We need a full-size walking humanoid for our own locomotion and manipulation experiments, and for the partner labs in our consortium. That makes about 20 a year. Students will run it and repair it, so swapping a dead joint should take an afternoon, and every joint has to know its position at switch-on. Two legs with six driven axes each and two arms with seven; the fingers needn't move. It has to get through our 0.8 m doors, stay under 1.9 m tall and weigh 80 kg. It carries 10 kg of instruments on its back, on our carrier with four M6 screws at 100 x 26 mm, and holds 2 kg in either hand at full reach for a few seconds. I want a 1.4 m/s walk, 160 mm steps and 20 degree ramps.

Plan on two hours per charge at an average of 500 W, and stay with 72 V, because that's what our chargers and bench supplies are. The hall is dry but dusty. We need a stop on the robot and one by radio. Either must kill every drive even if one contact welds shut, while the computers keep logging. It may go limp: there's always a hoist over it, with two shackles on 12 mm pins.

Parts and outside work should stay under 60,000 euros a robot. We have a decent machine shop and the usual suppliers around it: moulders, foundries, sheet metal and tube shops, printing bureaus, gear cutters, forges, rubber and board houses. Tell me early if a target won't fit.

**Design reasoning**

**What one leg must carry**

1. **Load case.** The robot and its instruments weigh 90 kg, or 883 N. The quiet case I size for is all of it on one leg with the knee bent to 90°. With a 330 mm thigh and a 348 mm shin, the knee then stands 240 mm off the line from hip to ankle: 883 x 0.24 = 212 Nm. For landings I take three times the weight, 2.6 kN.

2. **Three sizes of joint module.** Twenty of the 26 axes use one design in three sizes: outer-rotor motor, planetary reducer, crossed-roller output bearing, driver and encoder in one housing. A special drive per joint would fit each place better, but means more parts to make and stock at 20 robots a year. One design serves the cost aim and lets students swap a whole joint. Six wrist axes are bought servos.

| Axis | Needs, Nm | Drive gives, Nm |
|---|---|---|
| Knee | 212 | large, 24:1: 105 rated, 315 peak |
| Hip pitch, 50 kg of trunk and load leaning 30° | 50 x 9.81 x 0.35 x 0.5 = 86 | the same |
| Hip roll, weight 88 mm off its axis | 78 | the same |
| Hip yaw, against a gripping sole | 0.6 x 883 x 0.1 = 53 | middle: 28 rated, 84 peak |
| Ankle pitch, weight on the toe's tip | 883 x 0.175 = 155 | two small, 28:1: 52 rated, 162 peak with the foot level |
| Shoulder, 2 kg at 0.7 m plus the arm | 14 + 15 = 29, and 32 in one pose | small, 28:1: 26 rated, 81 peak, held to 40 |
| Elbow, the same load | about 12 | small, 10:1: 10 rated, 30.5 peak |
| Wrist yaw, 2 kg at 213 mm | 4.2 plus the hand | servo: 4 rated, 12 peak |

**Keeping the legs light**

3. **The knee drive sits at the hip.** On the knee axis, its roughly 2.9 kg would add 2.9 x 0.33² = 0.32 kg m² to the swinging leg. Instead it lies on the hip pitch axis, and a 45 mm crank and a link turn the shin one to one. A belt would need a tensioner and large pulleys at this torque.

4. **A steel link.** Over 130° of travel, crank and link come within 25° of line at both ends. The link force is then 315 / (0.045 sin 25°) = 16.6 kN. Alone, the module's output bearing (11 kN static) would fail: the radial load and its overhang amount to about 28 kN. A stub on the crank's far side runs in the inner thigh and takes about 70% of the force once its play is taken up. The link is 42CrMo4 with a 15 mm square shank. A plain bar of that section buckles at 80 kN. Its 11 x 10 mm waists, which let it pass the stub and the knee pin, bring that to an estimated 54 kN, still to be tested.

5. **Two small drives share the ankle.** One drive per axis would put a large module in the shin. Two small ones, about 0.8 kg each, work the heel through rods: together they pitch the foot, opposed they roll it. Crank and heel levers are both 40 mm, so each rod carries 81 / 0.04 = 2.0 kN with the foot level, and about 2.8 kN with the toes fully up, where the crank's arm is shorter. The long rod, 8 mm thick and 262 mm between balls, buckles at about 6 kN.

6. **A hip borne at both ends.** The yaw module stands in the pelvis. A yoke hangs from it, with the roll module behind and a pivot in front, which takes about half the leg's load. The pitch module is clamped between them and keyed by a dowel. To bring a foot under the body's middle, the hip rolls in about 14° of its 20° with a straight leg, and nearly all 20° with the knee at 90°.

**Arms at the edge of their torque**

7. **The elbow drive sits in the shoulder.** At the elbow it would cost the shoulder 0.8 x 9.81 x 0.277 = 2.2 Nm. The shoulder's 28:1 set has the peak torque for that, but the 29 Nm load is already over its 26 Nm rating, so the drive stays in the shoulder. A 24 mm crank and an aluminium link work the forearm. Large modules at the shoulder would hold 2 kg all day, but add about 2.1 kg for each axis.

**Power that can be cut and mustn't be crossed**

8. **Battery.** 72 V x 16 Ah = 1,152 Wh, or 2.3 h at 500 W. The pack slides into a dock from behind.

9. **Stop.** Button and radio act on a two-channel relay that opens two contactors in series, so one welded contact doesn't matter. The computers have a supply ahead of the contactors. A resistor switched in at 88 V takes what the drives feed back.

10. **Cables.** They run from module to module outside the joints. The 72 V plugs are 22 mm wide and the 24 V ones 15 mm, so a 72 V plug can't enter a 24 V socket. A 24 V plug's nose, 13 x 4 mm, would still go into the 20 x 5.4 mm of a 72 V socket and could touch live contacts. A rib in the middle of each 72 V socket therefore leaves only 3.4 mm there, and the 72 V plugs have a slot for it.

11. **Position at switch-on.** Two chips read the magnet on each rotor shaft. One gives its angle; the other keeps its turns without power.

**How 20 a year decides the making**

- Pelvis and most limb frames: 7075 milled from plate or block, mostly from two sides. Castings would need patterns and still need machining. The thigh is split into two shells so that a cutter reaches the link's room.
- Torso and wrist frames and module housings: 6061, milled or turned. The carrier's four studs: 7075, from hexagon bar. Chest plate and camera bracket: laser-cut 5052.
- Knee and link pins, knee and elbow cranks, knee links, ankle rods and crosses: 42CrMo4, with ground journals where they run in bushes.
- Covers and hands: 37 different resin pieces, printed and painted, mostly with 2.5 mm walls. Moulds for 37 shapes would be spread over 20 robots a year. The chest is glued from sections to fit the printer.
- Soles and knee bumpers: cut from rubber sheet.
- Bought: motors, reducers, bearings, seals, wrist servos, battery, computers, converters, contactors and camera.

**From bench modules to a standing robot**

1. Build each module: bearing, lock ring, seal, flange and reducer, then motor, driver and cap.
2. Fit the yaw modules to the pelvis, then yokes, roll and pitch modules.
3. Screw on the inner thighs. Build each outer thigh on the bench with knee drive, shin and foot, and close the thigh with it.
4. Raise the torso frame; fit electronics, covers, battery and head.
5. Build the arms from the shoulder outward, and plug them in before the outer arm covers go on.
6. Test the stop. The leg modules are plugged in as the legs are built, the hip pitch module before the roll plate covers its sockets.

For service, a module's two plugs come out first, then the screws of its link and housing. Several places take longer: the roll plate must come off before the hip pitch module's plugs and the outer thigh before its link screws, the hip roll module's link screws lie behind the pitch module and the shoulder pitch module's behind the elbow module, the knee and elbow modules come out only with the outer thigh or the arm plate, and the hip yaw modules come out upward, after the torso frame is lifted off the pelvis.

**Check against the brief**

- Axes, six and seven: met.
- Height: met, 58 + 348 + 330 + 956 = 1,692 mm with straight legs.
- Doors: it fits standing, about 0.70 m across hanging arms. That leaves 50 mm a side, so walking through with the body's sway is to be tested.
- Mass 80 kg: missed. I estimate 82.6 kg. The ankle then needs 159 of its 162 Nm on the toe's tip. At least 2.6 kg must come out, first from the pelvis, the thighs and the torso's plates, whose strength must then be worked out again. The model doesn't have these lighter parts yet, and mustn't be released without them.
- 10 kg on the back: to be tested. The shoulder plate lies about 40 mm inside the back cover, so four studs bring the M6 threads at 100 x 26 mm out through 13 mm holes, to 2 mm outside the cover.
- 2 kg at full reach: to be tested. It is over the shoulder's rated torque, 29 against 26 Nm, so seconds only. With the arm raised sideways and then swung forward, about 7 kg of arm and load hang 48 mm farther from the shoulder's yaw axis: 29 + 7 x 9.81 x 0.048 = 32 Nm. The 10:1 set, with its 30.5 Nm peak, would miss that, so the shoulder modules have the ankle's 28:1 reducer set, which gives 81 Nm peak, but slows them from 887 to 317 degrees a second. Their drivers hold them to 40 Nm, because the sleeve's four M3 screws, at 2.1 kN each, grip the arm plate only up to 4 x 2,100 x 0.15 x 0.042 = 53 Nm.
- 1.4 m/s: to be tested.
- 160 mm steps: to be tested. The range suffices: with the hip 711 mm up, and the foot on the step below it, the knee bends 87° of 130°.
- 20° ramps: to be tested; the ankle pitches 48° up and 40° down, but with the toes 20° up it gives about 154 Nm, and at the estimated mass, 908 N with the instruments, all the weight on the toe's tip would need 908 x (0.175 cos 20° + 0.058 sin 20°) = 167. The controller must therefore keep the load 50 mm behind the tip, also on the level; on the ramp that takes 908 x 0.137 = 124 Nm, a fifth under what the ankle gives.
- 72 V: met. Two hours at 500 W: to be tested. A new pack gives 2.3 h if it is emptied fully; once less than 87% of its capacity can be used, it falls short. The pack's maker must state the usable share, new and aged; if it is less, the pack must grow.
- Stop: to be tested. The resistor works only from 88 V up, so how long the charge left on the bus can still move a joint must be worked out too, and a discharge circuit added if that is too long.
- Position at switch-on: to be tested; the turn counter's pinout must still be checked against its data sheet.
- Dust: to be tested. All module outputs have lip seals, but the small modules' caps have no O-ring, and every cap has a 0.2 mm gap round its plugs. The torso's two fans have no filters. The caps need gaskets and the fans filters, which aren't in the model yet.
- Hoist: to be tested under load; a 16 mm eye at each shoulder takes the 12 mm pins. Set 22 mm farther in, it would have the arm's cable close above it, in the shackle's way, so it stands straight over the shoulder module, and the cable passes about 30 mm from the pin's middle.
- Joint swap in an afternoon: to be tested, above all at the hip yaw, where the torso must come off.
- 60,000 euros: not costed; quotes for parts and outside work must settle it before release. The shared module design, the printed covers and metalwork without moulds or patterns serve it.

Trade-offs I accept: no joint has a brake, so the robot drops without its hoist. Still open: only the knees have stops. Elsewhere the controller must keep links from meeting, which it can't once a stop has cut the drives. How far limp limbs then swing into each other or strain their cables must be worked out before release, and stops added where they do harm. One large drive takes 53 A at peak behind a 60 A leg fuse, so the controller must also share current.

design.py (build123d, millimetres) builds the pieces and their assembly, and ends with product, the parts list, where each made piece names the folder of its shop programs. Its other words: bodies: what moves as one, the first standing still; joins: how the copies of a body hold; joints: a tree, each at 0 in the pose drawn; stops: copies that meet at the end of a range; loops: pins that close a linkage; couples: gears, screws, belts and cables; cables: drawn only; order: each copy with the way it comes from, and how far; show: about six seconds of the product at work; yearly: how many are made in a year; spec: the ratings, loads, sizes and flows of such a product; drives: what moves each axis; tools: tool points with their payload; balances: it walks, flies, swims or balances. Part 1 of 4:

FILE: design.py
"""A full-size walking humanoid: two legs of six axes and two arms of seven.

The robot faces -y and its left side is +x. Pieces of the limbs are drawn for the left side (s = 1)
about the axis of their joint, with the limb hanging along -z; s = -1 gives the right side.
"""
import math
from bisect import bisect
from collections import defaultdict
from functools import cache
from itertools import accumulate
from typing import NamedTuple

from build123d import *


# ---------------------------------------------------------------- skeleton
HIP_X, YAW_Y = 88, -40            # the roll axis from the middle; the yaw axis ahead of the hip
LEG_X = 78                        # the leg's plane outboard of the roll axis
THIGH, SHIN, SOLE = 330, 348, 58  # hip to knee to ankle to the ground
SHOULDER_X, SHOULDER_Z = 164, 592  # the shoulder's roll axis from the hip centre
TWIST_X, TWIST_Y = 32, 2          # the shoulder's yaw axis from its roll axis
PITCH_Y = -48                     # the shoulder's pitch axis ahead of the yaw axis
ARM_X = 107                       # the arm's plane outboard of the yaw axis
UPPER_ARM, FOREARM, WRIST = 277, 211, 63
HIP_Z = 711.1

# Each axis: its range from straight legs and hanging arms, and its angle on the left and on the right
AXES = {
    "hip yaw": ((-40, 40), 9, 1),
    "hip roll": ((-20, 35), 1, 3),
    "hip pitch": ((-30, 115), 18, 45),
    "knee": ((0, 130), 47, 60),
    "ankle pitch": ((-40, 48), 44, 20),
    "ankle roll": ((-20, 20), 4, 6),
    "shoulder roll": ((-10, 100), 6, 2),
    "shoulder yaw": ((-45, 90), 10, 3),
    "shoulder pitch": ((-60, 150), -8, -16),
    "elbow": ((0, 120), 26, 27),
    "forearm roll": ((-90, 90), -40, 0),
    "wrist yaw": ((-30, 30), 17, -20),
    "wrist pitch": ((-45, 45), 26, 5),
}

# ---------------------------------------------------------------- sketches and features
X, Y, Z, O = Vector(1, 0, 0), Vector(0, 1, 0), Vector(0, 0, 1), Vector(0, 0, 0)
CUT, KEEP = Mode.SUBTRACT, Mode.INTERSECT
FAR, PRINT_LEAN = 1000, 30
LEAD = 0.4                        # lead-in chamfer of seats and spigots
SLIP, TIGHT = 0.04, 0.02          # off the diameter of a pilot; under that of a pin in its reamed hole
N7, K5 = 0.01, 0.005              # interference of a small ball bearing in its seat, and on its shaft
# Metric screws: pitch, clearance hole, head, counterbore
METRIC = {2.5: (0.45, 2.9, 4.5, 5), 3: (0.5, 3.4, 5.5, 6.5), 4: (0.7, 4.5, 7, 8), 5: (0.8, 5.5, 8.5, 9.5), 6: (1, 6.6, 10, 11), 8: (1.25, 9, 13, 14)}
LENGTHS = (6, 8, 10, 12, 16, 20, 25, 30, 35)


def polar(r, degrees):
    return r * math.cos(math.radians(degrees)), r * math.sin(math.radians(degrees))


def disc(d, u=0, v=0):
    return Face(Wire.make_circle(d / 2, Plane((u, v, 0))))


def outline(*corners):
    """A polygon of corners (u, v), or (u, v, radius) where they are round."""
    points, edges, ends = [Vector(*c[:2]) for c in corners], [], []
    for k, p in enumerate(points):
        a, b = (points[k - 1] - p).normalized(), (points[(k + 1) % len(points)] - p).normalized()
        r, half = (*corners[k], 0)[2], math.radians(a.get_angle(b)) / 2
        ends.append((p + a * r / math.tan(half), p + (a + b).normalized() * r * (1 / math.sin(half) - 1), p + b * r / math.tan(half), r))
    for k, (start, middle, end, r) in enumerate(ends):
        if (start - ends[k - 1][2]).length > 1e-6:
            edges.append(Edge.make_line(ends[k - 1][2], start))
        if r:
            edges.append(Edge.make_three_point_arc(start, middle, end))
    return Face(Wire(edges))


def paired(*corners):
    """An outline from its half at u > 0."""
    return outline(*corners, *((-u, *rest) for u, *rest in reversed(corners)))


def oblong(u0, u1, v0, v1, r=0):
    return outline((u0, v0, r), (u1, v0, r), (u1, v1, r), (u0, v1, r))


def belt(*wheels):
    """The outline that a belt takes anticlockwise round wheels (u, v, radius); a negative radius is a hollow."""
    runs, edges = [], []
    for (u0, v0, r0), (u1, v1, r1) in zip(wheels, wheels[1:] + wheels[:1]):
        out = math.degrees(math.atan2(v1 - v0, u1 - u0) - math.acos((r0 - r1) / math.hypot(u1 - u0, v1 - v0)))
        runs.append((Vector(u0, v0) + polar(r0, out), Vector(u1, v1) + polar(r1, out), out))
    for k, (u, v, r) in enumerate(wheels):
        if r:
            turn = (runs[k][2] - runs[k - 1][2]) % 360 - 360 * (r < 0)
            edges.append(Edge.make_three_point_arc(runs[k - 1][1], Vector(u, v) + polar(r, runs[k - 1][2] + turn / 2), runs[k][0]))
        edges.append(Edge.make_line(*runs[k][:2]))
    return Face(Wire(edges))


def sheet_of(axis, at):
    """The sketch plane across an axis: (y, z) across x, (x, z) across y, (x, y) across z."""
    return {"x": Plane.YZ.offset(at), "y": Plane.XZ.offset(-at), "z": Plane.XY.offset(at)}[axis]


def prism(sketch, axis, lo=-FAR, hi=FAR):
    return Solid.extrude(sheet_of(axis, lo) * sketch, {"x": X, "y": Y, "z": Z}[axis] * (hi - lo))


def rod(d, start, way, length):
    return Solid.make_cylinder(d / 2, length, Plane(Vector(start), z_dir=way))


def pad(sketch, axis, lo=-FAR, hi=FAR, mode=Mode.ADD):
    extrude(sheet_of(axis, lo) * sketch, hi - lo, dir={"x": X, "y": Y, "z": Z}[axis], mode=mode)


def pocket(sketch, axis, lo=-FAR, hi=FAR):
    pad(sketch, axis, lo, hi, CUT)


def drill(d, points, way, depth):
    add([rod(d, p, way, depth) for p in points], mode=CUT)


def turned(*corners, at=Plane.XY, mode=Mode.ADD):
    """Revolves corners (diameter, z), or (diameter, z, chamfer), about the plane's axis."""
    points, path = [Vector(c[0] / 2, c[1]) for c in corners], []
    for k, p in enumerate(points):
        edge = (*corners[k], 0)[2]
        path += [p + (q - p).normalized() * edge for q in (points[k - 1], points[(k + 1) % len(points)])] if edge else [p]
    revolve(Face(Wire.make_polygon([at.from_local_coords((p.X, 0, p.Y)) for p in path])), Axis(at.origin, at.z_dir), mode=mode)


def bore(d, start, way, depth):
    """A seat with a lead-in at its mouth."""
    turned((0, 0), (d + 2 * LEAD, 0), (d, LEAD), (d, depth), (0, depth), at=Plane(Vector(start), z_dir=way), mode=CUT)


def sided(s):
    if s < 0:
        mirror(about=Plane.YZ, mode=Mode.REPLACE)


def lean(cover):
    """The longest covers are drawn as they lean in the printer."""
    add(cover.part.rotate(Axis.X, -PRINT_LEAN), mode=Mode.REPLACE)


class Screws(NamedTuple):
    """Screws of one size that pass along way through a grip, into threads that begin at the points."""
    d: float
    points: list
    way: Vector
    grip: float
    reach: float = 0              # the most that they may go in; 2 d unless given

    @property
    def length(self):
        return max(n for n in LENGTHS if n <= self.grip + (self.reach or 2 * self.d))

    @property
    def heads(self):
        return [Vector(p) - self.way * self.grip for p in self.points]

    def holes(self, sink=0):
        """Clearance holes, counterbored over the head by sink."""
        drill(METRIC[self.d][1], self.heads, self.way, self.grip)
        if sink:
            drill(METRIC[self.d][3], self.heads, -self.way, sink)

    def threads(self, through=0):
        pitch = METRIC[self.d][0]
        depth = through or math.ceil(self.length - self.grip + 1.5 * pitch)
        drill(self.d, self.points, self.way, depth)
        if not through:
            drill(round(self.d - pitch + 0.001, 2 if self.d < 3 else 1), self.points, self.way, math.ceil(depth + 3 * pitch))


# ---------------------------------------------------------------- skins
WALL, SEAM = 2.5, 0.4
# Rows: z, x0, x1, y0, y1, fullness in front and behind (2 is an ellipse), y of the widest line, and z at x1 if the row leans
TORSO_ROWS = [
    (694, -120, 120, -20, 14, 3, 3, -3), (691, -150, 150, -42, 33, 3, 3, -5), (680, -170, 170, -73, 60, 3.1, 3.2, -7),
    (660, -182, 182, -107, 86, 3.3, 3.4, -10), (630, -188, 188, -135, 104, 3.6, 3.5, -12), (587, -194, 194, -151, 113, 3.7, 3.5, -14),
    (540, -200, 200, -157, 116, 3.3, 3.5, -16), (505, -201, 201, -159, 116, 3.2, 3.4, -18), (470, -190, 190, -159, 115, 3.2, 3.5, -18),
    (420, -171, 171, -156, 113, 3.4, 3.8, -18), (340, -160, 160, -147, 111, 3.4, 4.1, -18), (265, -156, 156, -140, 109, 3.5, 4.2, -20),
    (200, -155, 155, -135, 100, 3.6, 4, -30), (150, -153, 153, -129, 70, 3.5, 3, -38), (122, -142, 142, -120, 50, 3.2, 3, -40),
    (104, -118, 118, -106, 30, 3, 3, -40)]
HEAD_ROWS = [
    (956, -14, 14, -12, 22, 2.2, 2.2, 5), (952, -35, 35, -37, 44, 2.2, 2.2, 4), (940, -56, 56, -64, 66, 2.3, 2.3, 2),
    (915, -73, 73, -90, 84, 2.4, 2.3, -1), (880, -80, 80, -103, 90, 2.4, 2.3, -6), (840, -78, 78, -108, 80, 2.4, 2.3, -16),
    (800, -70, 70, -107, 57, 2.4, 2.3, -28), (765, -60, 60, -102, 44, 2.4, 2.3, -34), (738, -50, 50, -96, 36, 2.4, 2.3, -34)]
SKULL_ROWS = [
    (915, -70, 70, -87, 81, 2.4, 2.3, -1), (880, -77, 77, -100, 87, 2.4, 2.3, -6), (845, -75, 75, -105, 80, 2.4, 2.3, -14),
    (805, -68, 68, -104, 57, 2.4, 2.3, -26), (765, -57, 57, -99, 45, 2.4, 2.2, -28), (738, -49, 49, -92, 43, 2.3, 2.1, -20),
    (726, -46, 46, -81, 43, 2.1, 2.1, -12), (719, -45, 45, -58, 43, 2.1, 2.1, -7), (705, -45, 45, -52, 43, 2.1, 2.1, -5),
    (690, -47, 47, -57, 44, 2.1, 2.1, -6), (672, -51, 51, -72, 47, 2.1, 2.1, -10), (655, -54, 54, -86, 50, 2.1, 2.1, -14)]
UPPER_ARM_ROWS = [
    (-48, -96, -96, -48, 48, 2, 2, 0, 48), (-49, -74, -70, -49, 49, 2, 2, 0, 49), (-52, -56, -35, -52, 52, 2.1, 2.1, 0, 53),
    (-58, -45, 8, -53, 53, 2.4, 2.4, 0, 52), (-66, -40, 36, -53, 53, 2.7, 2.7, 0, 34), (-77, -37, 45, -51, 52, 2.8, 2.8, 0, -8),
    (-100, -35, 43, -45, 48, 2.9, 2.8, 0, -75), (-170, -34, 39, -36, 42, 3.4, 2.8, 2), (-240, -33, 37, -33, 36, 4, 3, 1),
    (-312, -32, 35, -31, 31, 4, 4, 0)]
FOREARM_ROWS = [
    (-10, -35, 37, -32, 38, 3, 3, 3), (-60, -38, 40, -36, 44, 3, 2.6, 3), (-105, -38, 40, -37, 43, 2.7, 2.5, 2),
    (-150, -37, 38, -39, 39, 2.5, 2.4, 0), (-190, -36, 36, -40, 36, 2.4, 2.4, 0)]
THIGH_ROWS = [
    (56, 90, 90, -56, 56, 2, 2, 0, -56), (62, 87, 87, -62, 62, 2, 2, 0, -62), (65, 78, 79, -65, 65, 2, 2, 0, -65),
    (66, 45, 63, -66, 66, 2, 2, 0, -67), (68, -10, 54, -69, 67, 2.2, 2.1, 0, -76), (55, -62, 50, -73, 66, 2.7, 2.5, -2, -92),
    (-30, -68, 48, -78, 62, 3.2, 2.8, -8, -115), (-130, -51, 46, -81, 42, 3.4, 3, -20, -155), (-220, -48, 45, -79, 22, 3.6, 3.6, -28),
    (-300, -47, 45, -72, 22, 4, 4, -26)]
SHIN_ROWS = [
    (70, -41, 41, -42, 30, 5, 3, -10), (40, -44, 44, -64, 30, 4.5, 3, -15), (-20, -47, 47, -79, 30, 4, 3, -20),
    (-100, -41, 41, -83, 25, 3.6, 3, -30), (-180, -37, 37, -75, 15, 3.4, 3, -32), (-250, -31, 31, -59, 10, 3.4, 3, -26),
    (-325, -27, 27, -42, 5, 3.6, 3, -18)]
PALM_ROWS = [
    (-78, -18, 18, -20, 20, 2.2, 2.2, 0), (-100, -17, 20, -31, 31, 3, 3, 0), (-132, -15, 21, -39, 39, 4, 4, 0),
    (-175, -11, 19, -40, 40, 5, 5, 0), (-184, -8, 17, -39, 39, 5, 5, 0)]
# The shoe's rows run from the heel to the toe: -y, x0, x1, and z of its underside and top
SHOE_ROWS = [
    (-146, -16, 16, -70, -31, 4, 3, -50), (-139, -28, 28, -72, -27, 4, 3.5, -50), (-116, -40, 40, -74, -23, 4, 4, -50),
    (-70, -42, 42, -74, -18, 4, 4, -50), (0, -44, 44, -74, -15, 4, 4, -50), (60, -51, 51, -74, -17, 4, 3.5, -50),
    (110, -53, 53, -74, -24, 4, 3.2, -50), (148, -43, 43, -73, -30, 4, 3.2, -50), (169, -27, 27, -71, -34, 4, 3.2, -50),
    (176, -14, 14, -69, -36, 4, 3, -50)]


def section(z0, x0, x1, y0, y1, front, back, mid, z1):
    """A closed, full oval from (x0, z0) to (x1, z1), and from y0 to y1."""
    fine = []
    for k in range(401):
        c, s = math.sin(k * math.pi / 200), math.cos(k * math.pi / 200)
        power, depth = (back, y1 - mid) if s > 0 else (front, y0 - mid)
        u = 0.5 + 0.5 * math.copysign(abs(c) ** (2 / power), c)
        fine.append(Vector(x0 + (x1 - x0) * u, mid + depth * abs(s) ** (2 / power), z0 + (z1 - z0) * u))
    run = [0, *accumulate((b - a).length for a, b in zip(fine, fine[1:]))]
    spots = [(bisect(run, s := run[-1] * (k + 0.3) / 30) - 1, s) for k in range(30)]
    p = [fine[i] + (fine[i + 1] - fine[i]) * ((s - run[i]) / (run[i + 1] - run[i])) for i, s in spots] * 2
    way = [(p[k + 1] - p[k - 1]) * (2 / 3) - (p[k + 2] - p[k - 2]) / 12 for k in range(31)]
    return Wire([Edge.make_spline(p[k:k + 11], [way[k], way[k + 10] * 0.99], parameters=list(range(11)), scale=False) for k in (0, 10, 20)])


def even(rows, count):
    """Rows at even steps, on curves that pass through the given ones and never overshoot them."""
    rows = [(*r, r[0])[:9] for r in rows]
    steps = [math.hypot(b[0] + b[8] - a[0] - a[8], 2 * max(abs(v - u) for u, v in zip(a[1:5], b[1:5]))) for a, b in zip(rows, rows[1:])]
    rates = [[(v - u) / h for u, v in zip(a, b)] for a, b, h in zip(rows, rows[1:], steps)]
    slopes = [rates[0], *([2 * p * q / (p + q) if p * q > 0 else 0 for p, q in zip(a, b)] for a, b in zip(rates, rates[1:])), rates[-1]]
    out = []
    for i in range(count):
        s, k = i * sum(steps) / (count - 1), 0
        while k < len(steps) - 1 and s > steps[k]:
            s, k = s - steps[k], k + 1
        t, h = s / steps[k], steps[k]
        out.append([(1 + 2 * t) * (1 - t) ** 2 * a + t * (1 - t) ** 2 * h * p + t * t * (3 - 2 * t) * b + t * t * (t - 1) * h * q
                    for a, b, p, q in zip(rows[k], rows[k + 1], slopes[k], slopes[k + 1])])
    return out


def inset(rows, wall):
    """The rows of the room that lies a wall's thickness inside."""
    out = []
    for k, (z0, x0, x1, y0, y1, front, back, mid, z1) in enumerate(rows):
        p, q = rows[max(k - 1, 0)], rows[min(k + 1, len(rows) - 1)]
        across = Vector(x1 - x0, z1 - z0).normalized()
        ways = Vector(q[1] - p[1], q[0] - p[0]), Vector(q[2] - p[2], q[8] - p[8])
        along = Vector(across.Y, -across.X)
        along *= math.copysign(1, along.dot(ways[0] + ways[1]))
        turn = math.copysign(wall, along.X * across.Y - along.Y * across.X)
        a, b = (Vector(-w.Y, w.X).normalized() * turn * way for w, way in zip(ways, (1, -1)))
        run, shift = along.dot(ways[0] + ways[1]) / 2, along.dot(a + b) / 2
        thin = [wall * math.hypot(1, g) - g * shift for g in ((p[3] - q[3]) / run, (q[4] - p[4]) / run)]
        out.append((z0 + a.Y, x0 + a.X, x1 + b.X, y0 + thin[0], y1 - thin[1], front, back, mid, z1 + b.Y))
    return out


SKINS = {"torso": (TORSO_ROWS, 36), "head": (HEAD_ROWS, 22), "skull": (SKULL_ROWS, 30), "upper arm": (UPPER_ARM_ROWS, 28),
         "forearm": (FOREARM_ROWS, 10), "thigh": (THIGH_ROWS, 34), "shin": (SHIN_ROWS, 16), "shoe": (SHOE_ROWS, 26), "palm": (PALM_ROWS, 12)}


@cache
def skin(name, wall=0):
    """The smooth body of a link, or the room a wall's thickness inside it."""
    rows = even(*SKINS[name])
    return Solid.make_loft([section(*r) for r in (inset(rows, wall) if wall else rows)])


def hollow(name, *fixings, posts=(), wall=WALL):
    """Hollows a cover, leaving a boss with a sunk hole for each screw that holds it."""
    bosses = [rod(3.5 * f.d, p, -f.way, 90) for f in fixings for p in f.points] + list(posts)
    add(skin(name, wall).cut(*bosses) if bosses else skin(name, wall), mode=CUT)
    for f in fixings:
        f.holes(90)


# ---------------------------------------------------------------- joint modules
class Plug(NamedTuple):
    """A family of latching connectors for power and data. The two families differ in size, so that 72 V can't reach a 24 V driver."""
    name: str
    contacts: str
    width: float
    thickness: float
    mouth: float                  # of a driver's socket, from the module's axis
    flat: float                   # the plug's length up to its boot
    cable: float
    legs: tuple                   # of a socket's two power contacts: half their pitch, and their rows behind the socket's middle


class Module(NamedTuple):
    name: str
    d: float
    length: float
    cap: float                    # the cap's share of the length
    race: tuple                   # crossed-roller bearing: bore, outside, width
    lock: tuple                   # the ring that clamps its outer race: thread, pitch, width
    seal: tuple                   # lip seal: shaft, bore
    spigot: float
    mount: tuple                  # thread, count, pitch circle
    output: tuple                 # thread, pitch circle, pilot, pins
    gear: tuple                   # reducer: outside, depth of its back, sun, sun's bore, length of its two dowels
    stator: tuple                 # outside, bore
    bearings: tuple               # of the rotor: front, rear
    board: str
    grams: tuple                  # crossed rollers, ring gear, carrier, sun, stator, rotor

    @property
    def joint(self):
        return self.cap - self.length

    @property
    def race_back(self):
        return RACE_Z - self.race[2]

    @property
    def gear_front(self):
        return self.race_back - self.lock[2]

    @property
    def plug(self):
        return BOARDS[self.board].plug


class Driver(NamedTuple):
    d: float
    plug: Plug
    phases: tuple                 # where the motor's three leads are soldered in: x, pitch, hole
    pad: tuple                    # the thermal pad under the bridge: x0, x1, half its width


# The leg's cable has two cores of 6 mm2 and an EtherCAT quad; the others have two of 2.5 mm2 and a CAN pair
LEG_PLUG = Plug("Leg", "2 x 60 A + 8 signal, coded by a rib", 22, 7, 36.5, 19, 10, (2.8, (0, 3.4)))
ARM_PLUG = Plug("Arm", "2 x 30 A + 2 signal", 15, 5.6, 25.5, 8.5, 6, (2.2, (2.5,)))
SOCKET_L, PLUG_NOSE, BOOT, PLUG_R, LEG_HOLE = 10, 7, 14, 2.5, 2.1
BOARDS = {"Hip driver": Driver(88, LEG_PLUG, (-20.5, 16, 3), (-31, -8, 21.5)), "Arm driver": Driver(60, ARM_PLUG, (-13.6, 11, 2), (-19, -7.5, 14.5))}
# Static ratings of the crossed rollers: 11, 26 and 9 kN
LARGE = Module("Large", 120, 88, 13.5, (80, 96, 8), (98, 1, 5), (85, 92), 98, (5, 8, 109), (6, 54, 30, 6), (100, 40, 14, 8, 14), (96, 44), (6901, 6800), "Hip driver",
               (110, 320, 520, 14, 590, 280))
MIDDLE = Module("Middle", 105, 85.5, 13.5, (60, 90, 13), (92, 1, 5), (70, 78), 84, (4, 8, 97.5), (5, 44, 24, 5), (94, 39, 14, 8, 10), (82, 40), (6901, 6800), "Hip driver",
                (300, 130, 260, 12, 250, 110))
SMALL = Module("Small", 76.5, 72.5, 10.5, (35, 60, 10), (62, 0.75, 4), (45, 52), 56, (4, 4, 68), (4, 27, 16, 4), (64, 32, 10, 6, 10), (54, 24), (688, 686), "Arm driver",
               (130, 50, 80, 4, 95, 45))
MODULES = LARGE, MIDDLE, SMALL
BALL_BEARINGS = {686: (6, 13, 5), 688: (8, 16, 5), 6800: (10, 19, 5), 6901: (12, 24, 6)}
SPIGOT_Z, FACE_Z, RACE_Z, FLANGE_BACK, PILOT = -1, -4, -6, -9, 3
NIP = 0.2                         # by so much a race stands proud of its seat, so that it is clamped
CARRIER_Z = FLANGE_BACK - NIP
SHRINK = 0.0008                   # the ring gear goes into a warmed housing, and stays tight up to 85 C
STATOR_END, BASE_FRONT, HOUSING_END, BOARD_SEAT, RECESS = 7.5, 5.5, 2, -1, 3.5   # heights over the cap's joint; the room under the board
RIM, CAP_WALL, PCB = 5, 1.5, 1.6
MAGNET = 6, 2.5                   # the encoder's, magnetised across its diameter
GLAND = 1.5, 0.8                  # width and depth, for an O-ring's cord of 1
KEY = 10, 16, 5, -22              # the dowel that keys a clamped module: diameter, length, depth in the housing, z
# Each kind of drive: module, ratio, rated and peak torque in N m, speed in degrees a second. The shoulder has the ankle's
DRIVES = {"Large": (LARGE, 24, 105, 315, 690), "Middle": (MIDDLE, 16, 28, 84, 974), "Small": (SMALL, 10, 10, 30.5, 887), "Ankle": (SMALL, 28, 26, 81, 317)}


def circle_of(count, d, z, first=None):
    return [Vector(*polar(d / 2, (180 / count if first is None else first) + k * 360 / count), z) for k in range(count)]


CAP_TAPS = circle_of(4, 100, -LARGE.length)   # for the thigh's cover


def cap_screws(m):
    return Screws(2.5, circle_of(4, m.d - RIM, m.joint + HOUSING_END), Z, 4, 6)


def board_screws(m):
    return Screws(2.5, circle_of(2, BOARDS[m.board].d - 7, m.joint + BOARD_SEAT), Z, PCB)


def gear_pins(m):
    """The outer ends of the two pull dowels that key the ring gear to the housing, and the ways that they go in."""
    return [(Z * (m.gear_front - m.gear[1]) / 2 - way * (m.d / 2 - 0.25), way) for way in (X, -X)]


def lock_thread(m):
    """The lock ring's thread: its root diameter, and where it ends before the race."""
    return round(m.lock[0] - 1.08 * m.lock[1], 1), m.race_back - 1.5 * m.lock[1]


def rotor_heights(m):
    """The bell's face, the face of the front bearing, and the shaft's end."""
    return -m.gear[1] - 1.5, -m.gear[1] - 9, m.joint + BOARD_SEAT + 5


def socket_middle(plug, k):
    """A driver's two sockets lie side by side."""
    return plug.mouth - SOCKET_L / 2, k * (plug.width / 2 + 1)


def port(m, k):
    """The mouth of one of the driver's two sockets (k = 1 or -1)."""
    return Vector(m.plug.mouth, socket_middle(m.plug, k)[1], m.joint + BOARD_SEAT - PCB - m.plug.thickness / 2)


def lead_end(plug):
    """Where the cable leaves a plug's boot, from the socket's mouth: y points away from the board, and z out of the socket."""
    return Vector(0, (plug.cable + 1 - plug.thickness) / 2, plug.flat + BOOT)


def window(m, k, room=0.2):
    """A plug's way through the cap, seen along it."""
    _, y, z = port(m, k)
    a, b = m.plug.width / 2 + room, m.plug.thickness / 2 + room
    return oblong(y - a, y + a, z - b, z + b, PLUG_R + room)


def plug_way(m):
    """The way of both plugs and their boots through what lies round a module."""
    a, top = m.plug.width + 1.5, m.joint + BOARD_SEAT - PCB + 0.5
    return oblong(-a, a, top - m.plug.cable - 2, top, PLUG_R + 0.5)


def lead_way(m):
    """Where the motor's leads pass the stator base, aslant toward their pads."""
    return Vector(-max(m.stator[1] / 2 + 7, 5 - BOARDS[m.board].phases[0]), 0, m.joint + BASE_FRONT)


@cache
def make_housing(m):
    back, ring, room = m.joint + HOUSING_END, round(m.gear[0] * (1 - SHRINK), 2), m.d - 2 * RIM
    spigot, seat, (root, thread_end) = m.spigot - 2 * SLIP, m.race[1] - TIGHT, lock_thread(m)
    with BuildPart() as housing:
        turned((m.seal[1], SPIGOT_Z, LEAD), (spigot, SPIGOT_Z, LEAD), (spigot, FACE_Z), (m.d, FACE_Z, 0.8), (m.d, back, LEAD),
               (room, back, LEAD), (room, -m.gear[1]), (ring, -m.gear[1], 0.3), (ring, m.gear_front), (m.lock[0], m.gear_front), (m.lock[0], thread_end),
               (root, thread_end), (root, m.race_back + NIP), (seat, m.race_back + NIP + (root - seat) / 2), (seat, RACE_Z), (m.seal[1], RACE_Z))
        for at, way in gear_pins(m):
            drill(m.output[3] - TIGHT, [at - way], way, m.gear[4])
        for way in (Vector(*polar(1, a)) for a in (45, -45) if m == LARGE):   # for the key, in the right hip and in the left
            drill(KEY[0] + TIGHT, [way * m.d / 2 + Z * KEY[3]], -way, KEY[2] + 0.5)
        Screws(m.mount[0], circle_of(*m.mount[1:], FACE_Z), -Z, 0).threads()
        cap_screws(m).threads()
    return housing.part


@cache
def make_lock_ring(m):
    """Screwed into the housing with a pin spanner, it clamps the outer race against its shoulder."""
    (root, thread_end), inside, back = lock_thread(m), sum(m.race[:2]) / 2 + 1.5, m.gear_front + NIP
    with BuildPart() as ring:
        turned((inside, m.race_back), (root - 0.4, m.race_back), (root - 0.4, thread_end - NIP), (m.lock[0], thread_end - NIP, LEAD), (m.lock[0], back), (inside, back))
        drill(2, circle_of(6, (inside + root) / 2, back), Z, m.lock[2])
    return ring.part


@cache
def make_flange(m):
    """The link's six screws pass through it into the steel carrier, and so clamp the inner race. A cone leads the seal's lip onto its land."""
    thread, circle, pilot, pin = m.output
    with BuildPart() as flange:
        turned((0, -PILOT - 0.5), (pilot, -PILOT - 0.5), (pilot, 0, LEAD), (m.seal[0], 0, LEAD), (m.seal[0], RACE_Z + 2), (m.seal[0] - 2, RACE_Z),
               (m.race[0] + TIGHT, RACE_Z), (m.race[0] + TIGHT, FLANGE_BACK, LEAD), (0, FLANGE_BACK))
        Screws(thread, circle_of(6, circle, FLANGE_BACK), -Z, -FLANGE_BACK).holes()
        drill(pin - TIGHT, circle_of(3, circle, 0) + circle_of(1, circle, 0, 0), -Z, -FLANGE_BACK)   # the carrier's pins and the link's dowel
    return flange.part


@cache
def make_stator_base(m):
    front, rear = (BALL_BEARINGS[b] for b in m.bearings)
    _, top, end = rotor_heights(m)
    wide, narrow, board = front[1] - N7, rear[1] - N7, BOARDS[m.board].d
    coils, plate, joint, seat = (m.joint + z for z in (STATOR_END, BASE_FRONT, HOUSING_END, BOARD_SEAT))
    boss, spigot, pilot, recess = m.stator[1] - SLIP, m.d - 2 * RIM - SLIP, board + 2.9, board - 12.4
    floor, end_of_groove = spigot - 2 * GLAND[1], plate - 1 - GLAND[0]
    groove = [(spigot, plate - 1), (floor, plate - 1), (floor, end_of_groove), (spigot, end_of_groove)] if m != SMALL else []
    with BuildPart() as base:
        turned((wide, top, LEAD), (boss, top, LEAD), (boss, coils), (boss + 4, coils), (boss + 4, plate),
               (spigot, plate, LEAD), *groove, (spigot, joint), (m.d, joint), (m.d, m.joint), (pilot, m.joint),
               (pilot, seat, 0.3), (recess, seat), (recess, seat + RECESS), (rear[1] - 2.5, seat + RECESS), (rear[1] - 2.5, end), (narrow, end),
               (narrow, end + rear[2], 0.3), (rear[1] + 1.2, end + rear[2]), (rear[1] + 1.2, top - front[2]), (wide, top - front[2]))
        cap_screws(m).holes()
        board_screws(m).threads(BASE_FRONT - BOARD_SEAT)
        drill(8.5, [lead_way(m)], -Z, BASE_FRONT - BOARD_SEAT)
    return base.part


@cache
def make_rotor_shaft(m):
    """Its nose is knurled for the sun, which stops on the collar, and its collar for the rotor."""
    front, rear = (BALL_BEARINGS[b] for b in m.bearings)
    wide, narrow = front[0] + K5, rear[0] + K5
    bell, top, end = rotor_heights(m)
    nose, collar, tip = m.gear[3] + TIGHT, front[0] + 3 + TIGHT, bell + 1.5 * m.gear[3] + 1
    with BuildPart() as shaft:
        turned((0, tip), (nose, tip, LEAD), (nose, bell), (collar, bell, LEAD), (collar, top), (wide, top), (wide, end + rear[2], 0.3),
               (narrow, end + rear[2]), (narrow, end, 0.3), (0, end))
    return shaft.part


@cache
def make_cap(m):
    joint, dome, room = m.joint, m.d - 2 * RIM - 0.5, BOARDS[m.board].d + 3
    mouth = [(room, joint - GLAND[1]), (room + 2 * GLAND[0], joint - GLAND[1]), (room + 2 * GLAND[0], joint)] if m != SMALL else [(room, joint, 0.3)]
    with BuildPart() as cap:
        turned((0, CAP_WALL - m.length), (room, CAP_WALL - m.length), *mouth, (m.d, joint), (m.d, joint - 2),
               (dome, joint - 2), (dome, -m.length, 0.8), (0, -m.length))
        cap_screws(m).holes()
        for k in 1, -1:
            pocket(window(m, k), "x", m.plug.mouth)
        if m == LARGE:
            Screws(3, CAP_TAPS, Z, 2, 4).threads()
    return cap.part


def socket_legs(plug, upright=False):
    """The holes for a socket's power contacts, across and along it from its middle."""
    pitch, rows = plug.legs
    return [(k * pitch, y - upright * sum(rows) / len(rows)) for k in (-1, 1) for y in rows]


@cache
def make_driver_board(name):
    d, plug, (x, pitch, hole), _ = BOARDS[name]
    with BuildPart() as board:
        pad(disc(d), "z", 0, PCB)
        drill(2.7, circle_of(2, d - 7, 0), Z, PCB)
        drill(hole, [(x, k * pitch, 0) for k in (-1, 0, 1)], Z, PCB)
        drill(LEG_HOLE, [Vector(socket_middle(plug, k)) + (-v, u, 0) for k in (-1, 1) for u, v in socket_legs(plug)], Z, PCB)
    return board.part


@cache
def make_thermal_pad(name):
    """It carries the bridge's heat from the back of the board into the stator base; the motor's leads lie in its slots."""
    _, _, (x, pitch, hole), (x0, x1, half) = BOARDS[name]
    with BuildPart() as mat:
        pad(oblong(x0, x1, -half, half, 3), "z", -RECESS, 0)
        pocket(oblong(x - hole, x + hole, -pitch - hole, pitch + hole, hole), "z")
        pocket(oblong(x0 - 1, x, -1.5 * hole, 1.5 * hole), "z")
    return mat.part


def plug_key(plug, more=0):
    """The section of a plug's nose; two corners are cut off, so that it goes in one way only. A rib in the 72 V sockets keeps 24 V plugs out."""
    a, b = plug.width / 2 - 1 + more, plug.thickness / 2 - 0.8 + more
    rib, top = 1 - more, 2 - b
    slot = [(-rib, -b), (-rib, top), (rib, top), (rib, -b)] if plug == LEG_PLUG else []
    return outline((-a, -b), *slot, (a - 1.5, -b), (a, 1.5 - b), (a, b - 1.5), (a - 1.5, b), (-a, b))


@cache
def make_socket(plug):
    with BuildPart() as socket:
        pad(oblong(-plug.width / 2, plug.width / 2, -plug.thickness / 2, plug.thickness / 2), "z", -SOCKET_L, 0)
        pocket(plug_key(plug), "z", -PLUG_NOSE - 0.5)
    return socket.part


@cache
def make_plug(plug):
    a, b = plug.width / 2, plug.thickness / 2
    with BuildPart() as body:
        pad(plug_key(plug, TIGHT / 2), "z", -PLUG_NOSE, 0)
        pad(oblong(-a, a, -b, b, PLUG_R), "z", 0, plug.flat)
        pad(oblong(-a, a, -b, plug.cable + 1 - b, PLUG_R), "z", plug.flat, plug.flat + BOOT)
    return body.part


@cache
def make_ring(inside, outside, z0, z1):
    """A bought ring: a race, a seal, a bush, a stator, a ring gear or a magnet."""
    with BuildPart() as ring:
        turned((inside, z0), (outside, z0), (outside, z1), (inside, z1))
    return ring.part


def make_race(m, outer):
    middle = sum(m.race[:2]) / 2
    return make_ring(*((middle + 0.1, m.race[1]) if outer else (m.race[0], middle)), m.race_back, RACE_Z)


def make_ball_race(number, outer):
    inside, outside, width = BALL_BEARINGS[number]
    split = round(inside + 0.32 * (outside - inside), 1)
    return make_ring(*((split + 0.1, outside) if outer else (inside, split)), 0, width)


def make_seal(m):
    return make_ring(m.seal[0], m.seal[1] + 0.2, RACE_Z + 0.5, SPIGOT_Z - 0.5)


@cache
def make_ring_gear(m):
    with BuildPart() as gear:
        add(make_ring(sum(m.race[:2]) / 2 + 1.5, m.gear[0], -m.gear[1], m.gear_front))
        for at, way in gear_pins(m):
            drill(m.output[3] + TIGHT, [at], way, m.gear[4] + 0.5)
    return gear.part


def make_stator(m):
    return make_ring(m.stator[1], m.stator[0], m.joint + STATOR_END, rotor_heights(m)[0] - 4)


def carrier_taps(m):
    """The carrier's six threads, and their depth."""
    return circle_of(6, m.output[1], CARRIER_Z), CARRIER_Z - m.gear_front


@cache
def make_carrier(m):
    hub, d, taps = m.race[0] + TIGHT, sum(m.race[:2]) / 2 - 2, carrier_taps(m)
    with BuildPart() as carrier:
        turned((0, CARRIER_Z), (hub, CARRIER_Z, LEAD), (hub, m.race_back), (d, m.race_back), (d, -m.gear[1]), (m.gear[2] + 2, -m.gear[1]),
               (m.gear[2] + 2, m.gear_front), (0, m.gear_front))
        drill(m.output[0], taps[0], -Z, taps[1])
        add([rod(m.output[3], p, Z, -CARRIER_Z - 1) for p in circle_of(3, m.output[1], CARRIER_Z)])
    return carrier.part


@cache
def make_sun(m):
    face, back = m.gear_front - 0.5, rotor_heights(m)[0]
    floor = back + 1.5 * m.gear[3] + 1.5
    with BuildPart() as sun:
        turned((0, face), (m.gear[2], face, LEAD), (m.gear[2], back), (m.gear[3], back), (m.gear[3], floor), (0, floor))
    return sun.part


@cache
def make_rotor(m):
    bell, hub, end = rotor_heights(m)[0], BALL_BEARINGS[m.bearings[0]][0] + 3, m.joint + STATOR_END - 1
    with BuildPart() as rotor:
        turned((hub, bell), (m.d - 12, bell), (m.d - 12, end), (m.stator[0] + 1, end), (m.stator[0] + 1, bell - 2.5), (hub + 8, bell - 2.5),
               (hub + 8, bell - 6), (hub, bell - 6))
    return rotor.part


@cache
def make_o_ring(m):
    with BuildPart() as ring:
        Torus((m.d - 2 * RIM) / 2 - 0.4, 0.5)
    return ring.part


@cache
def make_cap_seal():
    with BuildPart() as ring:
        Torus(BOARDS[LARGE.board].d / 2 + 2, 0.5)
    return ring.part


@cache
def make_screw(d, length):
    head = METRIC[d][2]
    with BuildPart() as screw:
        turned((0, -length), (d, -length, 0.1 * d), (d, 0), (head, 0), (head, d, 0.1 * d), (0, d))
        pocket(outline(*(polar({2.5: 2, 3: 2.5}.get(d, d - 1) / math.sqrt(3), a) for a in range(0, 360, 60))), "z", 0.45 * d, d)
    return screw.part


@cache
def make_dowel(d, length):
    with BuildPart() as dowel:
        turned((0, 0), (d, 0, 0.1 * d), (d, length, 0.1 * d), (0, length))
    return dowel.part


PULL_THREADS = {4: (3, 5), 5: (3, 5), 6: (4, 6), 8: (5, 8), 12: (6, 12)}   # DIN 7979: thread and depth
WAFER_HEADS = {4: (10, 1.2), 8: (20, 1.8)}


@cache
def make_pull_dowel(d, length):
    with BuildPart() as dowel:
        add(make_dowel(d, length))
        drill(PULL_THREADS[d][0], [O], Z, PULL_THREADS[d][1])
    return dowel.part


@cache
def make_wafer_screw(d, length):
    head, height = WAFER_HEADS[d]
    with BuildPart() as screw:
        turned((0, -length), (d, -length, 0.1 * d), (d, 0), (head, 0), (head, height, LEAD), (0, height))
        pocket(outline(*(polar(0.625 * d / math.sqrt(3), a) for a in range(0, 360, 60))), "z", height - d / 2, height)
    return screw.part


class Seat(NamedTuple):
    """A module's place on a link: the middle of its output face, the way that faces, and the way of its sockets or its dowel."""
    m: Module
    at: Vector
    out: Vector
    clock: Vector
    grip: float                   # the link's thickness under the heads of its screws

    def spots(self, points):
        return [Plane(self.at, self.clock, self.out).from_local_coords(p) for p in points]

    @property
    def mounting(self):
        return Screws(self.m.mount[0], self.spots(circle_of(*self.m.mount[1:], FACE_Z)), -self.out, self.grip)

    @property
    def driving(self):
        taps, depth = carrier_taps(self.m)
        return Screws(self.m.output[0], self.spots(taps), -self.out, self.grip - CARRIER_Z, depth - 1.4)

    @property
    def dowel(self):
        return self.spots(circle_of(1, self.m.output[1], 0, 0))[0]

    def cut_mount(self, thickness):
        """In the plate that carries the housing: the spigot's bore and the screw holes."""
        bore(self.m.spigot, self.at + self.out * FACE_Z, self.out, thickness)
        self.mounting.holes(thickness - self.grip)

    def add_hub(self, d, length):
        """On the link that the flange turns: a hub with its pilot."""
        pilot = self.m.output[2] - SLIP
        turned((0, -PILOT), (pilot, -PILOT, LEAD), (pilot, 0), (d, 0), (d, length), (0, length), at=Plane(self.at, self.clock, self.out))

    def cut_hub(self, thickness, sink=None):
        self.driving.holes(thickness - self.grip if sink is None else sink)
        drill(self.m.output[3] + TIGHT, [self.dowel], self.out, thickness)


# ---------------------------------------------------------------- hip
YOKE_HALF, YOKE_UNDER, YOKE_TOP, YOKE_BACK, YOKE_ARM = 22, 84, 116, 73, -74
TAIL_HALF, TAIL_TOP, TAIL_Y = 34, 98, 55              # the yoke's tail, which carries the roll plate
CLAMP_HALF, CLAMP_LAND, CLAMP_GAP, CLAMP_EAR, TRUNNION_Y = 32, 20, 0.5, 76, -73
YAW_Z, ROLL_Y, PITCH_X = 124, 78, 36                  # the three output faces
PIN, BUSH = 12, 16                                    # pivot pins of the leg, and the bushes round them
YAW_HUB = Seat(MIDDLE, Vector(0, YAW_Y, YAW_Z), -Z, X, 7.5)
ROLL_SEAT = Seat(LARGE, Y * ROLL_Y, -Y, Z, 3.5)
ROLL_HUB = Seat(LARGE, Y * ROLL_Y, -Y, Z, 9)
PITCH_SEAT = Seat(LARGE, X * PITCH_X, X, (Y + Z).normalized(), 0)
YOKE_MIDDLE = (YOKE_UNDER + TAIL_TOP) / 2
YOKE_SCREWS = Screws(6, [(x, YOKE_BACK, YOKE_MIDDLE) for x in (-13, 0, 13)], -Y, 9)
YOKE_DOWELS = [Vector(x, YOKE_BACK, YOKE_MIDDLE) for x in (-27, 27)]   # they carry the roll torque
CLAMP_SCREWS = Screws(6, [(x, CLAMP_GAP, z) for x in (-18, 18) for z in (-68, 68)], Y, 14)
KEY_AT = Vector(PITCH_X + KEY[3], LARGE.d / 2 - KEY[2], 0)   # the key's tip


def clamp_bore():
    """It grips the pitch module in the middle, and stands clear over the output bearing."""
    pocket(disc(LARGE.d), "x")
    pocket(disc(LARGE.d + 2), "x", CLAMP_LAND)
    pocket(disc(LARGE.d + 2), "x", hi=-CLAMP_LAND)


@cache
def make_hip_yoke():
    with BuildPart() as yoke:
        pad(outline((YOKE_BACK, TAIL_TOP), (TAIL_Y, TAIL_TOP, 11), (34, YOKE_TOP, 30), (-70, YOKE_TOP), (-80, 92, 30), (-87, 38, 150), (-87, -15), (YOKE_ARM, -15),
                    (YOKE_ARM, 42, 120), (-68, YOKE_UNDER, 11), (YOKE_BACK, YOKE_UNDER)), "x", -YOKE_HALF, YOKE_HALF)
        pad(belt((0, 0, 15), (YOKE_HALF, 60, 0), (YOKE_HALF, YAW_Z, 0), (-YOKE_HALF, YAW_Z, 0), (-YOKE_HALF, 60, 0)), "y", mode=KEEP)
        pad(oblong(TAIL_Y, YOKE_BACK, YOKE_UNDER, TAIL_TOP), "x", -TAIL_HALF, TAIL_HALF)
        pocket(disc(128, -2, 37), "x")                # the spread thigh rises into this arch
        pocket(paired((11, 19, 7), (18, 90)), "y", hi=-83)
        YAW_HUB.add_hub(58, YAW_Z - YOKE_TOP)
        YAW_HUB.cut_hub(6.5, sink=YOKE_TOP)
        bore(BUSH, Y * -87, Y, 13)
        YOKE_SCREWS.threads()
        drill(8 - TIGHT, YOKE_DOWELS, -Y, 13)
    return yoke.part


@cache
def make_roll_plate():
    with BuildPart() as plate:
        pad(belt((0, 0, 61), (TAIL_HALF - 4, TAIL_TOP - 4, 4), (4 - TAIL_HALF, TAIL_TOP - 4, 4)), "y", YOKE_BACK, ROLL_Y - FACE_Z)
        ROLL_SEAT.cut_mount(ROLL_Y - FACE_Z - YOKE_BACK)
        YOKE_SCREWS.holes()
        drill(8 + TIGHT, YOKE_DOWELS, Y, YOKE_SCREWS.grip)
    return plate.part


@cache
def make_hip_saddle():
    """With the strap it clamps the pitch module, which its key places and holds against turning. It turns with the roll module."""
    with BuildPart() as saddle:
        half = (CLAMP_GAP, CLAMP_EAR), (22, CLAMP_EAR, 8), (68, 35, 11), (ROLL_Y, 35)
        pad(outline(*((y, -z, *r) for y, z, *r in half), *reversed(half)), "x", -CLAMP_HALF, CLAMP_HALF)
        pad(outline((ROLL_Y, -12), (ROLL_Y, 12), (62, 12, 4), (62, -12, 4)), "x", -PITCH_X, PITCH_X)   # wall round the two outer screws
        ROLL_HUB.add_hub(50, 5)
        clamp_bore()
        drill(KEY[0] - TIGHT, [KEY_AT, (-KEY_AT.X, KEY_AT.Y, 0)], Y, KEY[1])
        ROLL_HUB.cut_hub(30)
        CLAMP_SCREWS.threads()
    return saddle.part


@cache
def make_hip_strap():
    with BuildPart() as strap:
        half = (-CLAMP_GAP, CLAMP_EAR, 0), (-10.5, CLAMP_EAR - 3, 3), (-27, 75, -11), (0, 0, 68), (-76, 26, -11), (TRUNNION_Y + 3, 11, 3)
        pad(belt(*half, *((y, -z, r) for y, z, r in reversed(half))), "x", -CLAMP_HALF, CLAMP_HALF)
        clamp_bore()
        drill(PIN - TIGHT, [Y * TRUNNION_Y], Y, 14)
        CLAMP_SCREWS.holes(15)
    return strap.part


# ---------------------------------------------------------------- thigh
THIGH_IN, THIGH_SPLIT, THIGH_OUT, THIGH_GAP = -40, -8, 39, 30   # inner face, joint of the shells, outer face, half the knee's fork
KNEE_CRANK, KNEE_LEAN, KNEE_R, KNEE_PIN = 45, 25, 36, 20        # crank and lug are parallel
KNEE_LUG = Vector(0, *polar(KNEE_CRANK, 90 + KNEE_LEAN))
KNEE_LINK_X, KNEE_LINK_T, COVER_END, CABLE_FLOOR = -17.5, 10, -285, 22
JOURNAL, JOURNAL_BUSH, KNEE_EYE, KNEE_THRUST = 16, 18, 14, THIGH_GAP - 1.1   # the knee's and its link's pivots
LINK_PIN_X = KNEE_LINK_X - KNEE_LINK_T - 0.2
KNEE_BOSS, COLLAR = 24, 2                                       # the shin's radius round the knee; the width of the collars on its two pins
PITCH_HUB = Seat(LARGE, X * (PITCH_X - LEG_X), X, -Z, 4.5)
KNEE_SEAT = Seat(LARGE, X * -3, -X, Y, 3.5)
SHELL_SCREWS = Screws(5, [(THIGH_SPLIT, y, z) for y, z in ((-1, -85), (30, -85), (-1, -150), (-1, -215))], -X, 9, 11)
SHELL_DOWELS = [Vector(THIGH_SPLIT, y, z) for y, z in ((22, -112), (-1, -198))]
KNEE_CAP_SCREWS = Screws(3, [(THIGH_IN, y, z - THIGH) for y, z in (polar(30, a) for a in (30, 150, 270))], X, 3)
ENCODER_SCREWS = Screws(3, [(THIGH_OUT, y, z) for _, y, z in KNEE_CAP_SCREWS.points], -X, 19)
THIGH_COVER_SCREWS = Screws(3, [(THIGH_OUT, y, z) for y in (-38, -14) for z in (-180, -207)], -X, 3)
BULGE_SCREWS = Screws(3, KNEE_SEAT.spots(CAP_TAPS), -X, 2, 4)
THIGH_LINER_SCREWS = Screws(3, [(THIGH_IN, -45, -145), (THIGH_IN, -40, -245)], X, 2)
# The knee's stops: the shin's lug and its back each meet a bumper on an anvil in the thigh
BUMPER, BUMPER_X = (18, 34, 4), 11
# For each: the way that the shin's face looks at that end of the range, and the bumper's middle along it
KNEE_STOPS = (90 + KNEE_LEAN - math.degrees(math.acos((KNEE_BOSS - KNEE_EYE) / KNEE_CRANK)), 39), (AXES["knee"][0][1], -44)


def on_anvil(angle, along):
    """A place (y, z) on one of the anvil's two faces."""
    return tuple(Vector(0, -THIGH) + polar(KNEE_BOSS + BUMPER[2], angle) + polar(along, angle + 90))[:2]


def thigh_outline(more=0):
    return belt((0, 0, 60 + more), (-52, -70, 10 + more), (-52, -215, 10 + more), (0, -THIGH, KNEE_R + more), (96, -225, more - 80))


@cache
def make_inner_thigh(s):
    with BuildPart() as shell:
        pad(thigh_outline(), "x", THIGH_IN, THIGH_SPLIT)
        pocket(outline((-80, 80), (-80, -400), (80, -400), (80, -235), (-8, -235, 6), (-8, -72, 6), (80, -72), (80, 80)), "x", -THIGH_GAP)
        pocket(oblong(7, 80, -226, -124, 9), "x", -THIGH_GAP)   # the long slot in the thigh's back
        pocket(disc(80, 76, -86), "x")                # room for the roll plate when the leg swings back
        PITCH_HUB.add_hub(84, 2)
        PITCH_HUB.cut_hub(12)
        for z in 0, -THIGH:                           # the crank's stub and the knee's pin run here
            bore(JOURNAL_BUSH, (-THIGH_GAP, 0, z), -X, 20)
        drill(4.8, [(THIGH_IN, -15 - 8 * k, -98 - 12 * n - 6 * k) for k in range(2) for n in range(7)], X, 10)   # vents
        drill(6 - TIGHT, SHELL_DOWELS, -X, 8)
        SHELL_SCREWS.threads()
        KNEE_CAP_SCREWS.threads(10)
        THIGH_LINER_SCREWS.threads(10)
        sided(s)
    return shell.part

@cache
def make_outer_thigh(s):
    floor = KNEE_SEAT.at.X - FACE_Z
    with BuildPart() as shell:
        pad(thigh_outline(), "x", THIGH_SPLIT, THIGH_OUT)
        (straight, _), (bent, _) = KNEE_STOPS
        front, tip = on_anvil(straight, 50), on_anvil(straight, (KNEE_BOSS + BUMPER[2]) * math.tan(math.radians(bent - straight) / 2))
        pocket(outline((-80, -240), (-80, -400), (80, -400), on_anvil(bent, -110), tip, (*front, 3), (front[0], -240, 11)), "x", hi=THIGH_GAP)
        pocket(outline((-80, 80), (-80, -300), (-47, -300), (-47, -64, 8), (12, -64, 8), (12, -246, 12), (50, -300), (80, -300), (80, 80)), "x", floor)
        pocket(oblong(-42, 7, -175, -70, 7), "x", floor)
        pocket(outline((-42, -233, 7), (7, -233, 7), (7, -185, 7), (-8, -185, 7), (-8, -213, 4), (-42, -213, 7)), "x", floor)
        for way in oblong(-32, -20, -220, -170), oblong(-4, 20, -233, -215), oblong(0, 20, -104, -84):   # for the ankle's and the encoder's cables
            pocket(way, "x", CABLE_FLOOR)
        KNEE_SEAT.cut_mount(floor - THIGH_SPLIT)
        bore(JOURNAL_BUSH, (THIGH_GAP, 0, -THIGH), X, THIGH_OUT - THIGH_GAP)
        drill(6 + TIGHT, SHELL_DOWELS, X, floor - THIGH_SPLIT)
        SHELL_SCREWS.holes()
        ENCODER_SCREWS.threads(9)
        THIGH_COVER_SCREWS.threads()
        sided(s)
    return shell.part


def crank(hub, d, neck, thickness, radius, eye):
    """A lever on a module's flange, drawn over its output face, with its eye on +x."""
    pad(belt((0, 0, d / 2), (radius, 0, eye)), "z", neck, thickness)
    hub.add_hub(d - 4, neck)
    hub.cut_hub(thickness)


def journal(at, d, foot, top, screw=None):
    """A pivot that stands on a crank; the screw's head keeps the link on."""
    turned((0, foot), (d, foot), (d, top, LEAD), (0, top), at=Plane(X * at))
    if screw:
        Screws(screw[0], [(at, 0, top)], -Z, 0, screw[1]).threads()


KNEE_HUB, KNEE_CRANK_T, KNEE_LINK_SCREW = Seat(LARGE, O, Z, X, 7.5), 14, (8, 10)


@cache
def make_knee_crank():
    """The link pulls with up to 17 kN, so the crank is steel, and a stub bears it on the far side too."""
    with BuildPart() as lever:
        crank(KNEE_HUB, 72, 6, KNEE_CRANK_T, KNEE_CRANK, KNEE_EYE)
        journal(KNEE_CRANK, JOURNAL, KNEE_CRANK_T, KNEE_SEAT.at.X - LINK_PIN_X, KNEE_LINK_SCREW)
        bore(KNEE_PIN - 1.5 * TIGHT, Z * KNEE_CRANK_T, -Z, KNEE_CRANK_T + PILOT)
    return lever.part


STUB_STEP, STUB_END = KNEE_SEAT.at.X + THIGH_GAP - 1.5, KNEE_SEAT.at.X + THIGH_OUT


@cache
def make_crank_stub():
    """Pressed into the crank until it meets the anvil under the pilot. Its journal has play, so that it needn't be quite in line."""
    with BuildPart() as stub:
        turned((0, -PILOT), (KNEE_PIN, -PILOT, LEAD), (KNEE_PIN, STUB_STEP, LEAD), (JOURNAL - SLIP, STUB_STEP), (JOURNAL - SLIP, STUB_END, 0.8), (0, STUB_END))
    return stub.part


def link(length, eye, shank, thickness, bush):
    blend = 1.5 * eye
    x, y = 2 * eye, shank + blend
    pad(belt((0, 0, eye), (x, -y, -blend), (length - x, -y, -blend), (length, 0, eye), (length - x, y, -blend), (x, y, -blend)), "z", 0, thickness)
    for x in (0, length):
        bore(bush, (x, 0, thickness), -Z, thickness)


# The knee link's square shank: its side, its start from each eye (beyond the sweep of crank and shin), the radius there, its gap to the inner thigh
SHANK, SHANK_START, SHANK_BLEND, SHANK_GAP = 15, 78, 4, 1
# Its waists, where the crank's stub and the knee's pin come nearest: width, place, radius, run-out
WAIST, WAIST_AT, WAIST_R, WAIST_RUN = 11, round(KNEE_LUG.Z), 21, 14


@cache
def make_knee_link():
    """Steel, with a stout shank against buckling. Its waists clear the stub and the knee's pin by more than the bumpers can give."""
    waist = (WAIST_AT, -WAIST / 2 - WAIST_R, -WAIST_R), (WAIST_AT + WAIST_RUN, WAIST_R - SHANK / 2, WAIST_R)
    flank = (0, 0, KNEE_EYE), *waist, *((THIGH - u, v, r) for u, v, r in reversed(waist))
    top, step = KNEE_LINK_X + THIGH_GAP - SHANK_GAP, SHANK_START + SHANK_BLEND
    with BuildPart() as bar:
        pad(belt(*flank, *((THIGH - u, -v, r) for u, v, r in flank)), "z", top - SHANK, top)
        for end in (-FAR, step), (THIGH - step, FAR):
            for side in (-FAR, 0), (KNEE_LINK_T, FAR):
                pocket(oblong(*end, *side, SHANK_BLEND), "y")
        for x in 0, THIGH:
            bore(JOURNAL_BUSH, (x, 0, KNEE_LINK_T), -Z, KNEE_LINK_T)
    return bar.part


BUSHES = {8: 10, 10: 14, PIN: BUSH, JOURNAL: JOURNAL_BUSH}
BUSH_PLAY = 0.08                  # of a free bush; pressing it in leaves 0.05


def make_bush(d, length):
    inside, outside = d + BUSH_PLAY, BUSHES[d] + 2 * TIGHT
    with BuildPart() as bush:
        turned((inside, 0, 0.3), (outside, 0), (outside, length), (inside, length, 0.3))
    return bush.part


@cache
def make_flanged_bush():
    inside, outside = JOURNAL + BUSH_PLAY, JOURNAL_BUSH + 2 * TIGHT
    with BuildPart() as bush:
        turned((inside, -1, LEAD), (24, -1), (24, 0), (outside, 0), (outside, 9), (inside, 9))
    return bush.part


KNEE_COLLAR, MAGNET_SEAT = KNEE_THRUST - COLLAR, THIGH_OUT - 1
LINK_COLLAR, LINK_PIN_END = KNEE_LINK_X + 0.2, 18
ROOT = 0.5                        # the radius at the shoulders of the hardened pins


def shoulders(pin, *corners):
    """Rounds the inside corners (diameter, z) of a pin."""
    fillet([e for e in pin.edges().filter_by(GeomType.CIRCLE) if any(math.dist((2 * e.radius, e.arc_center.Z), c) < 0.01 for c in corners)], ROOT)


@cache
def make_knee_pin():
    """Pressed into the shin up to its collar. Its shoulders bear on the flanges of the thigh's bushes, and its end centres the encoder's magnet."""
    collar, seat = KNEE_PIN + 4, MAGNET[0] + 0.1
    with BuildPart() as pin:
        turned((0, -THIGH_OUT), (JOURNAL, -THIGH_OUT, 0.8), (JOURNAL, -KNEE_THRUST), (KNEE_PIN, -KNEE_THRUST, LEAD), (KNEE_PIN, KNEE_COLLAR),
               (collar, KNEE_COLLAR), (collar, KNEE_THRUST), (JOURNAL, KNEE_THRUST), (JOURNAL, THIGH_OUT, 0.8), (seat, THIGH_OUT), (seat, MAGNET_SEAT), (0, MAGNET_SEAT))
        shoulders(pin, (JOURNAL, -KNEE_THRUST), (KNEE_PIN, KNEE_COLLAR), (JOURNAL, KNEE_THRUST))
    return pin.part
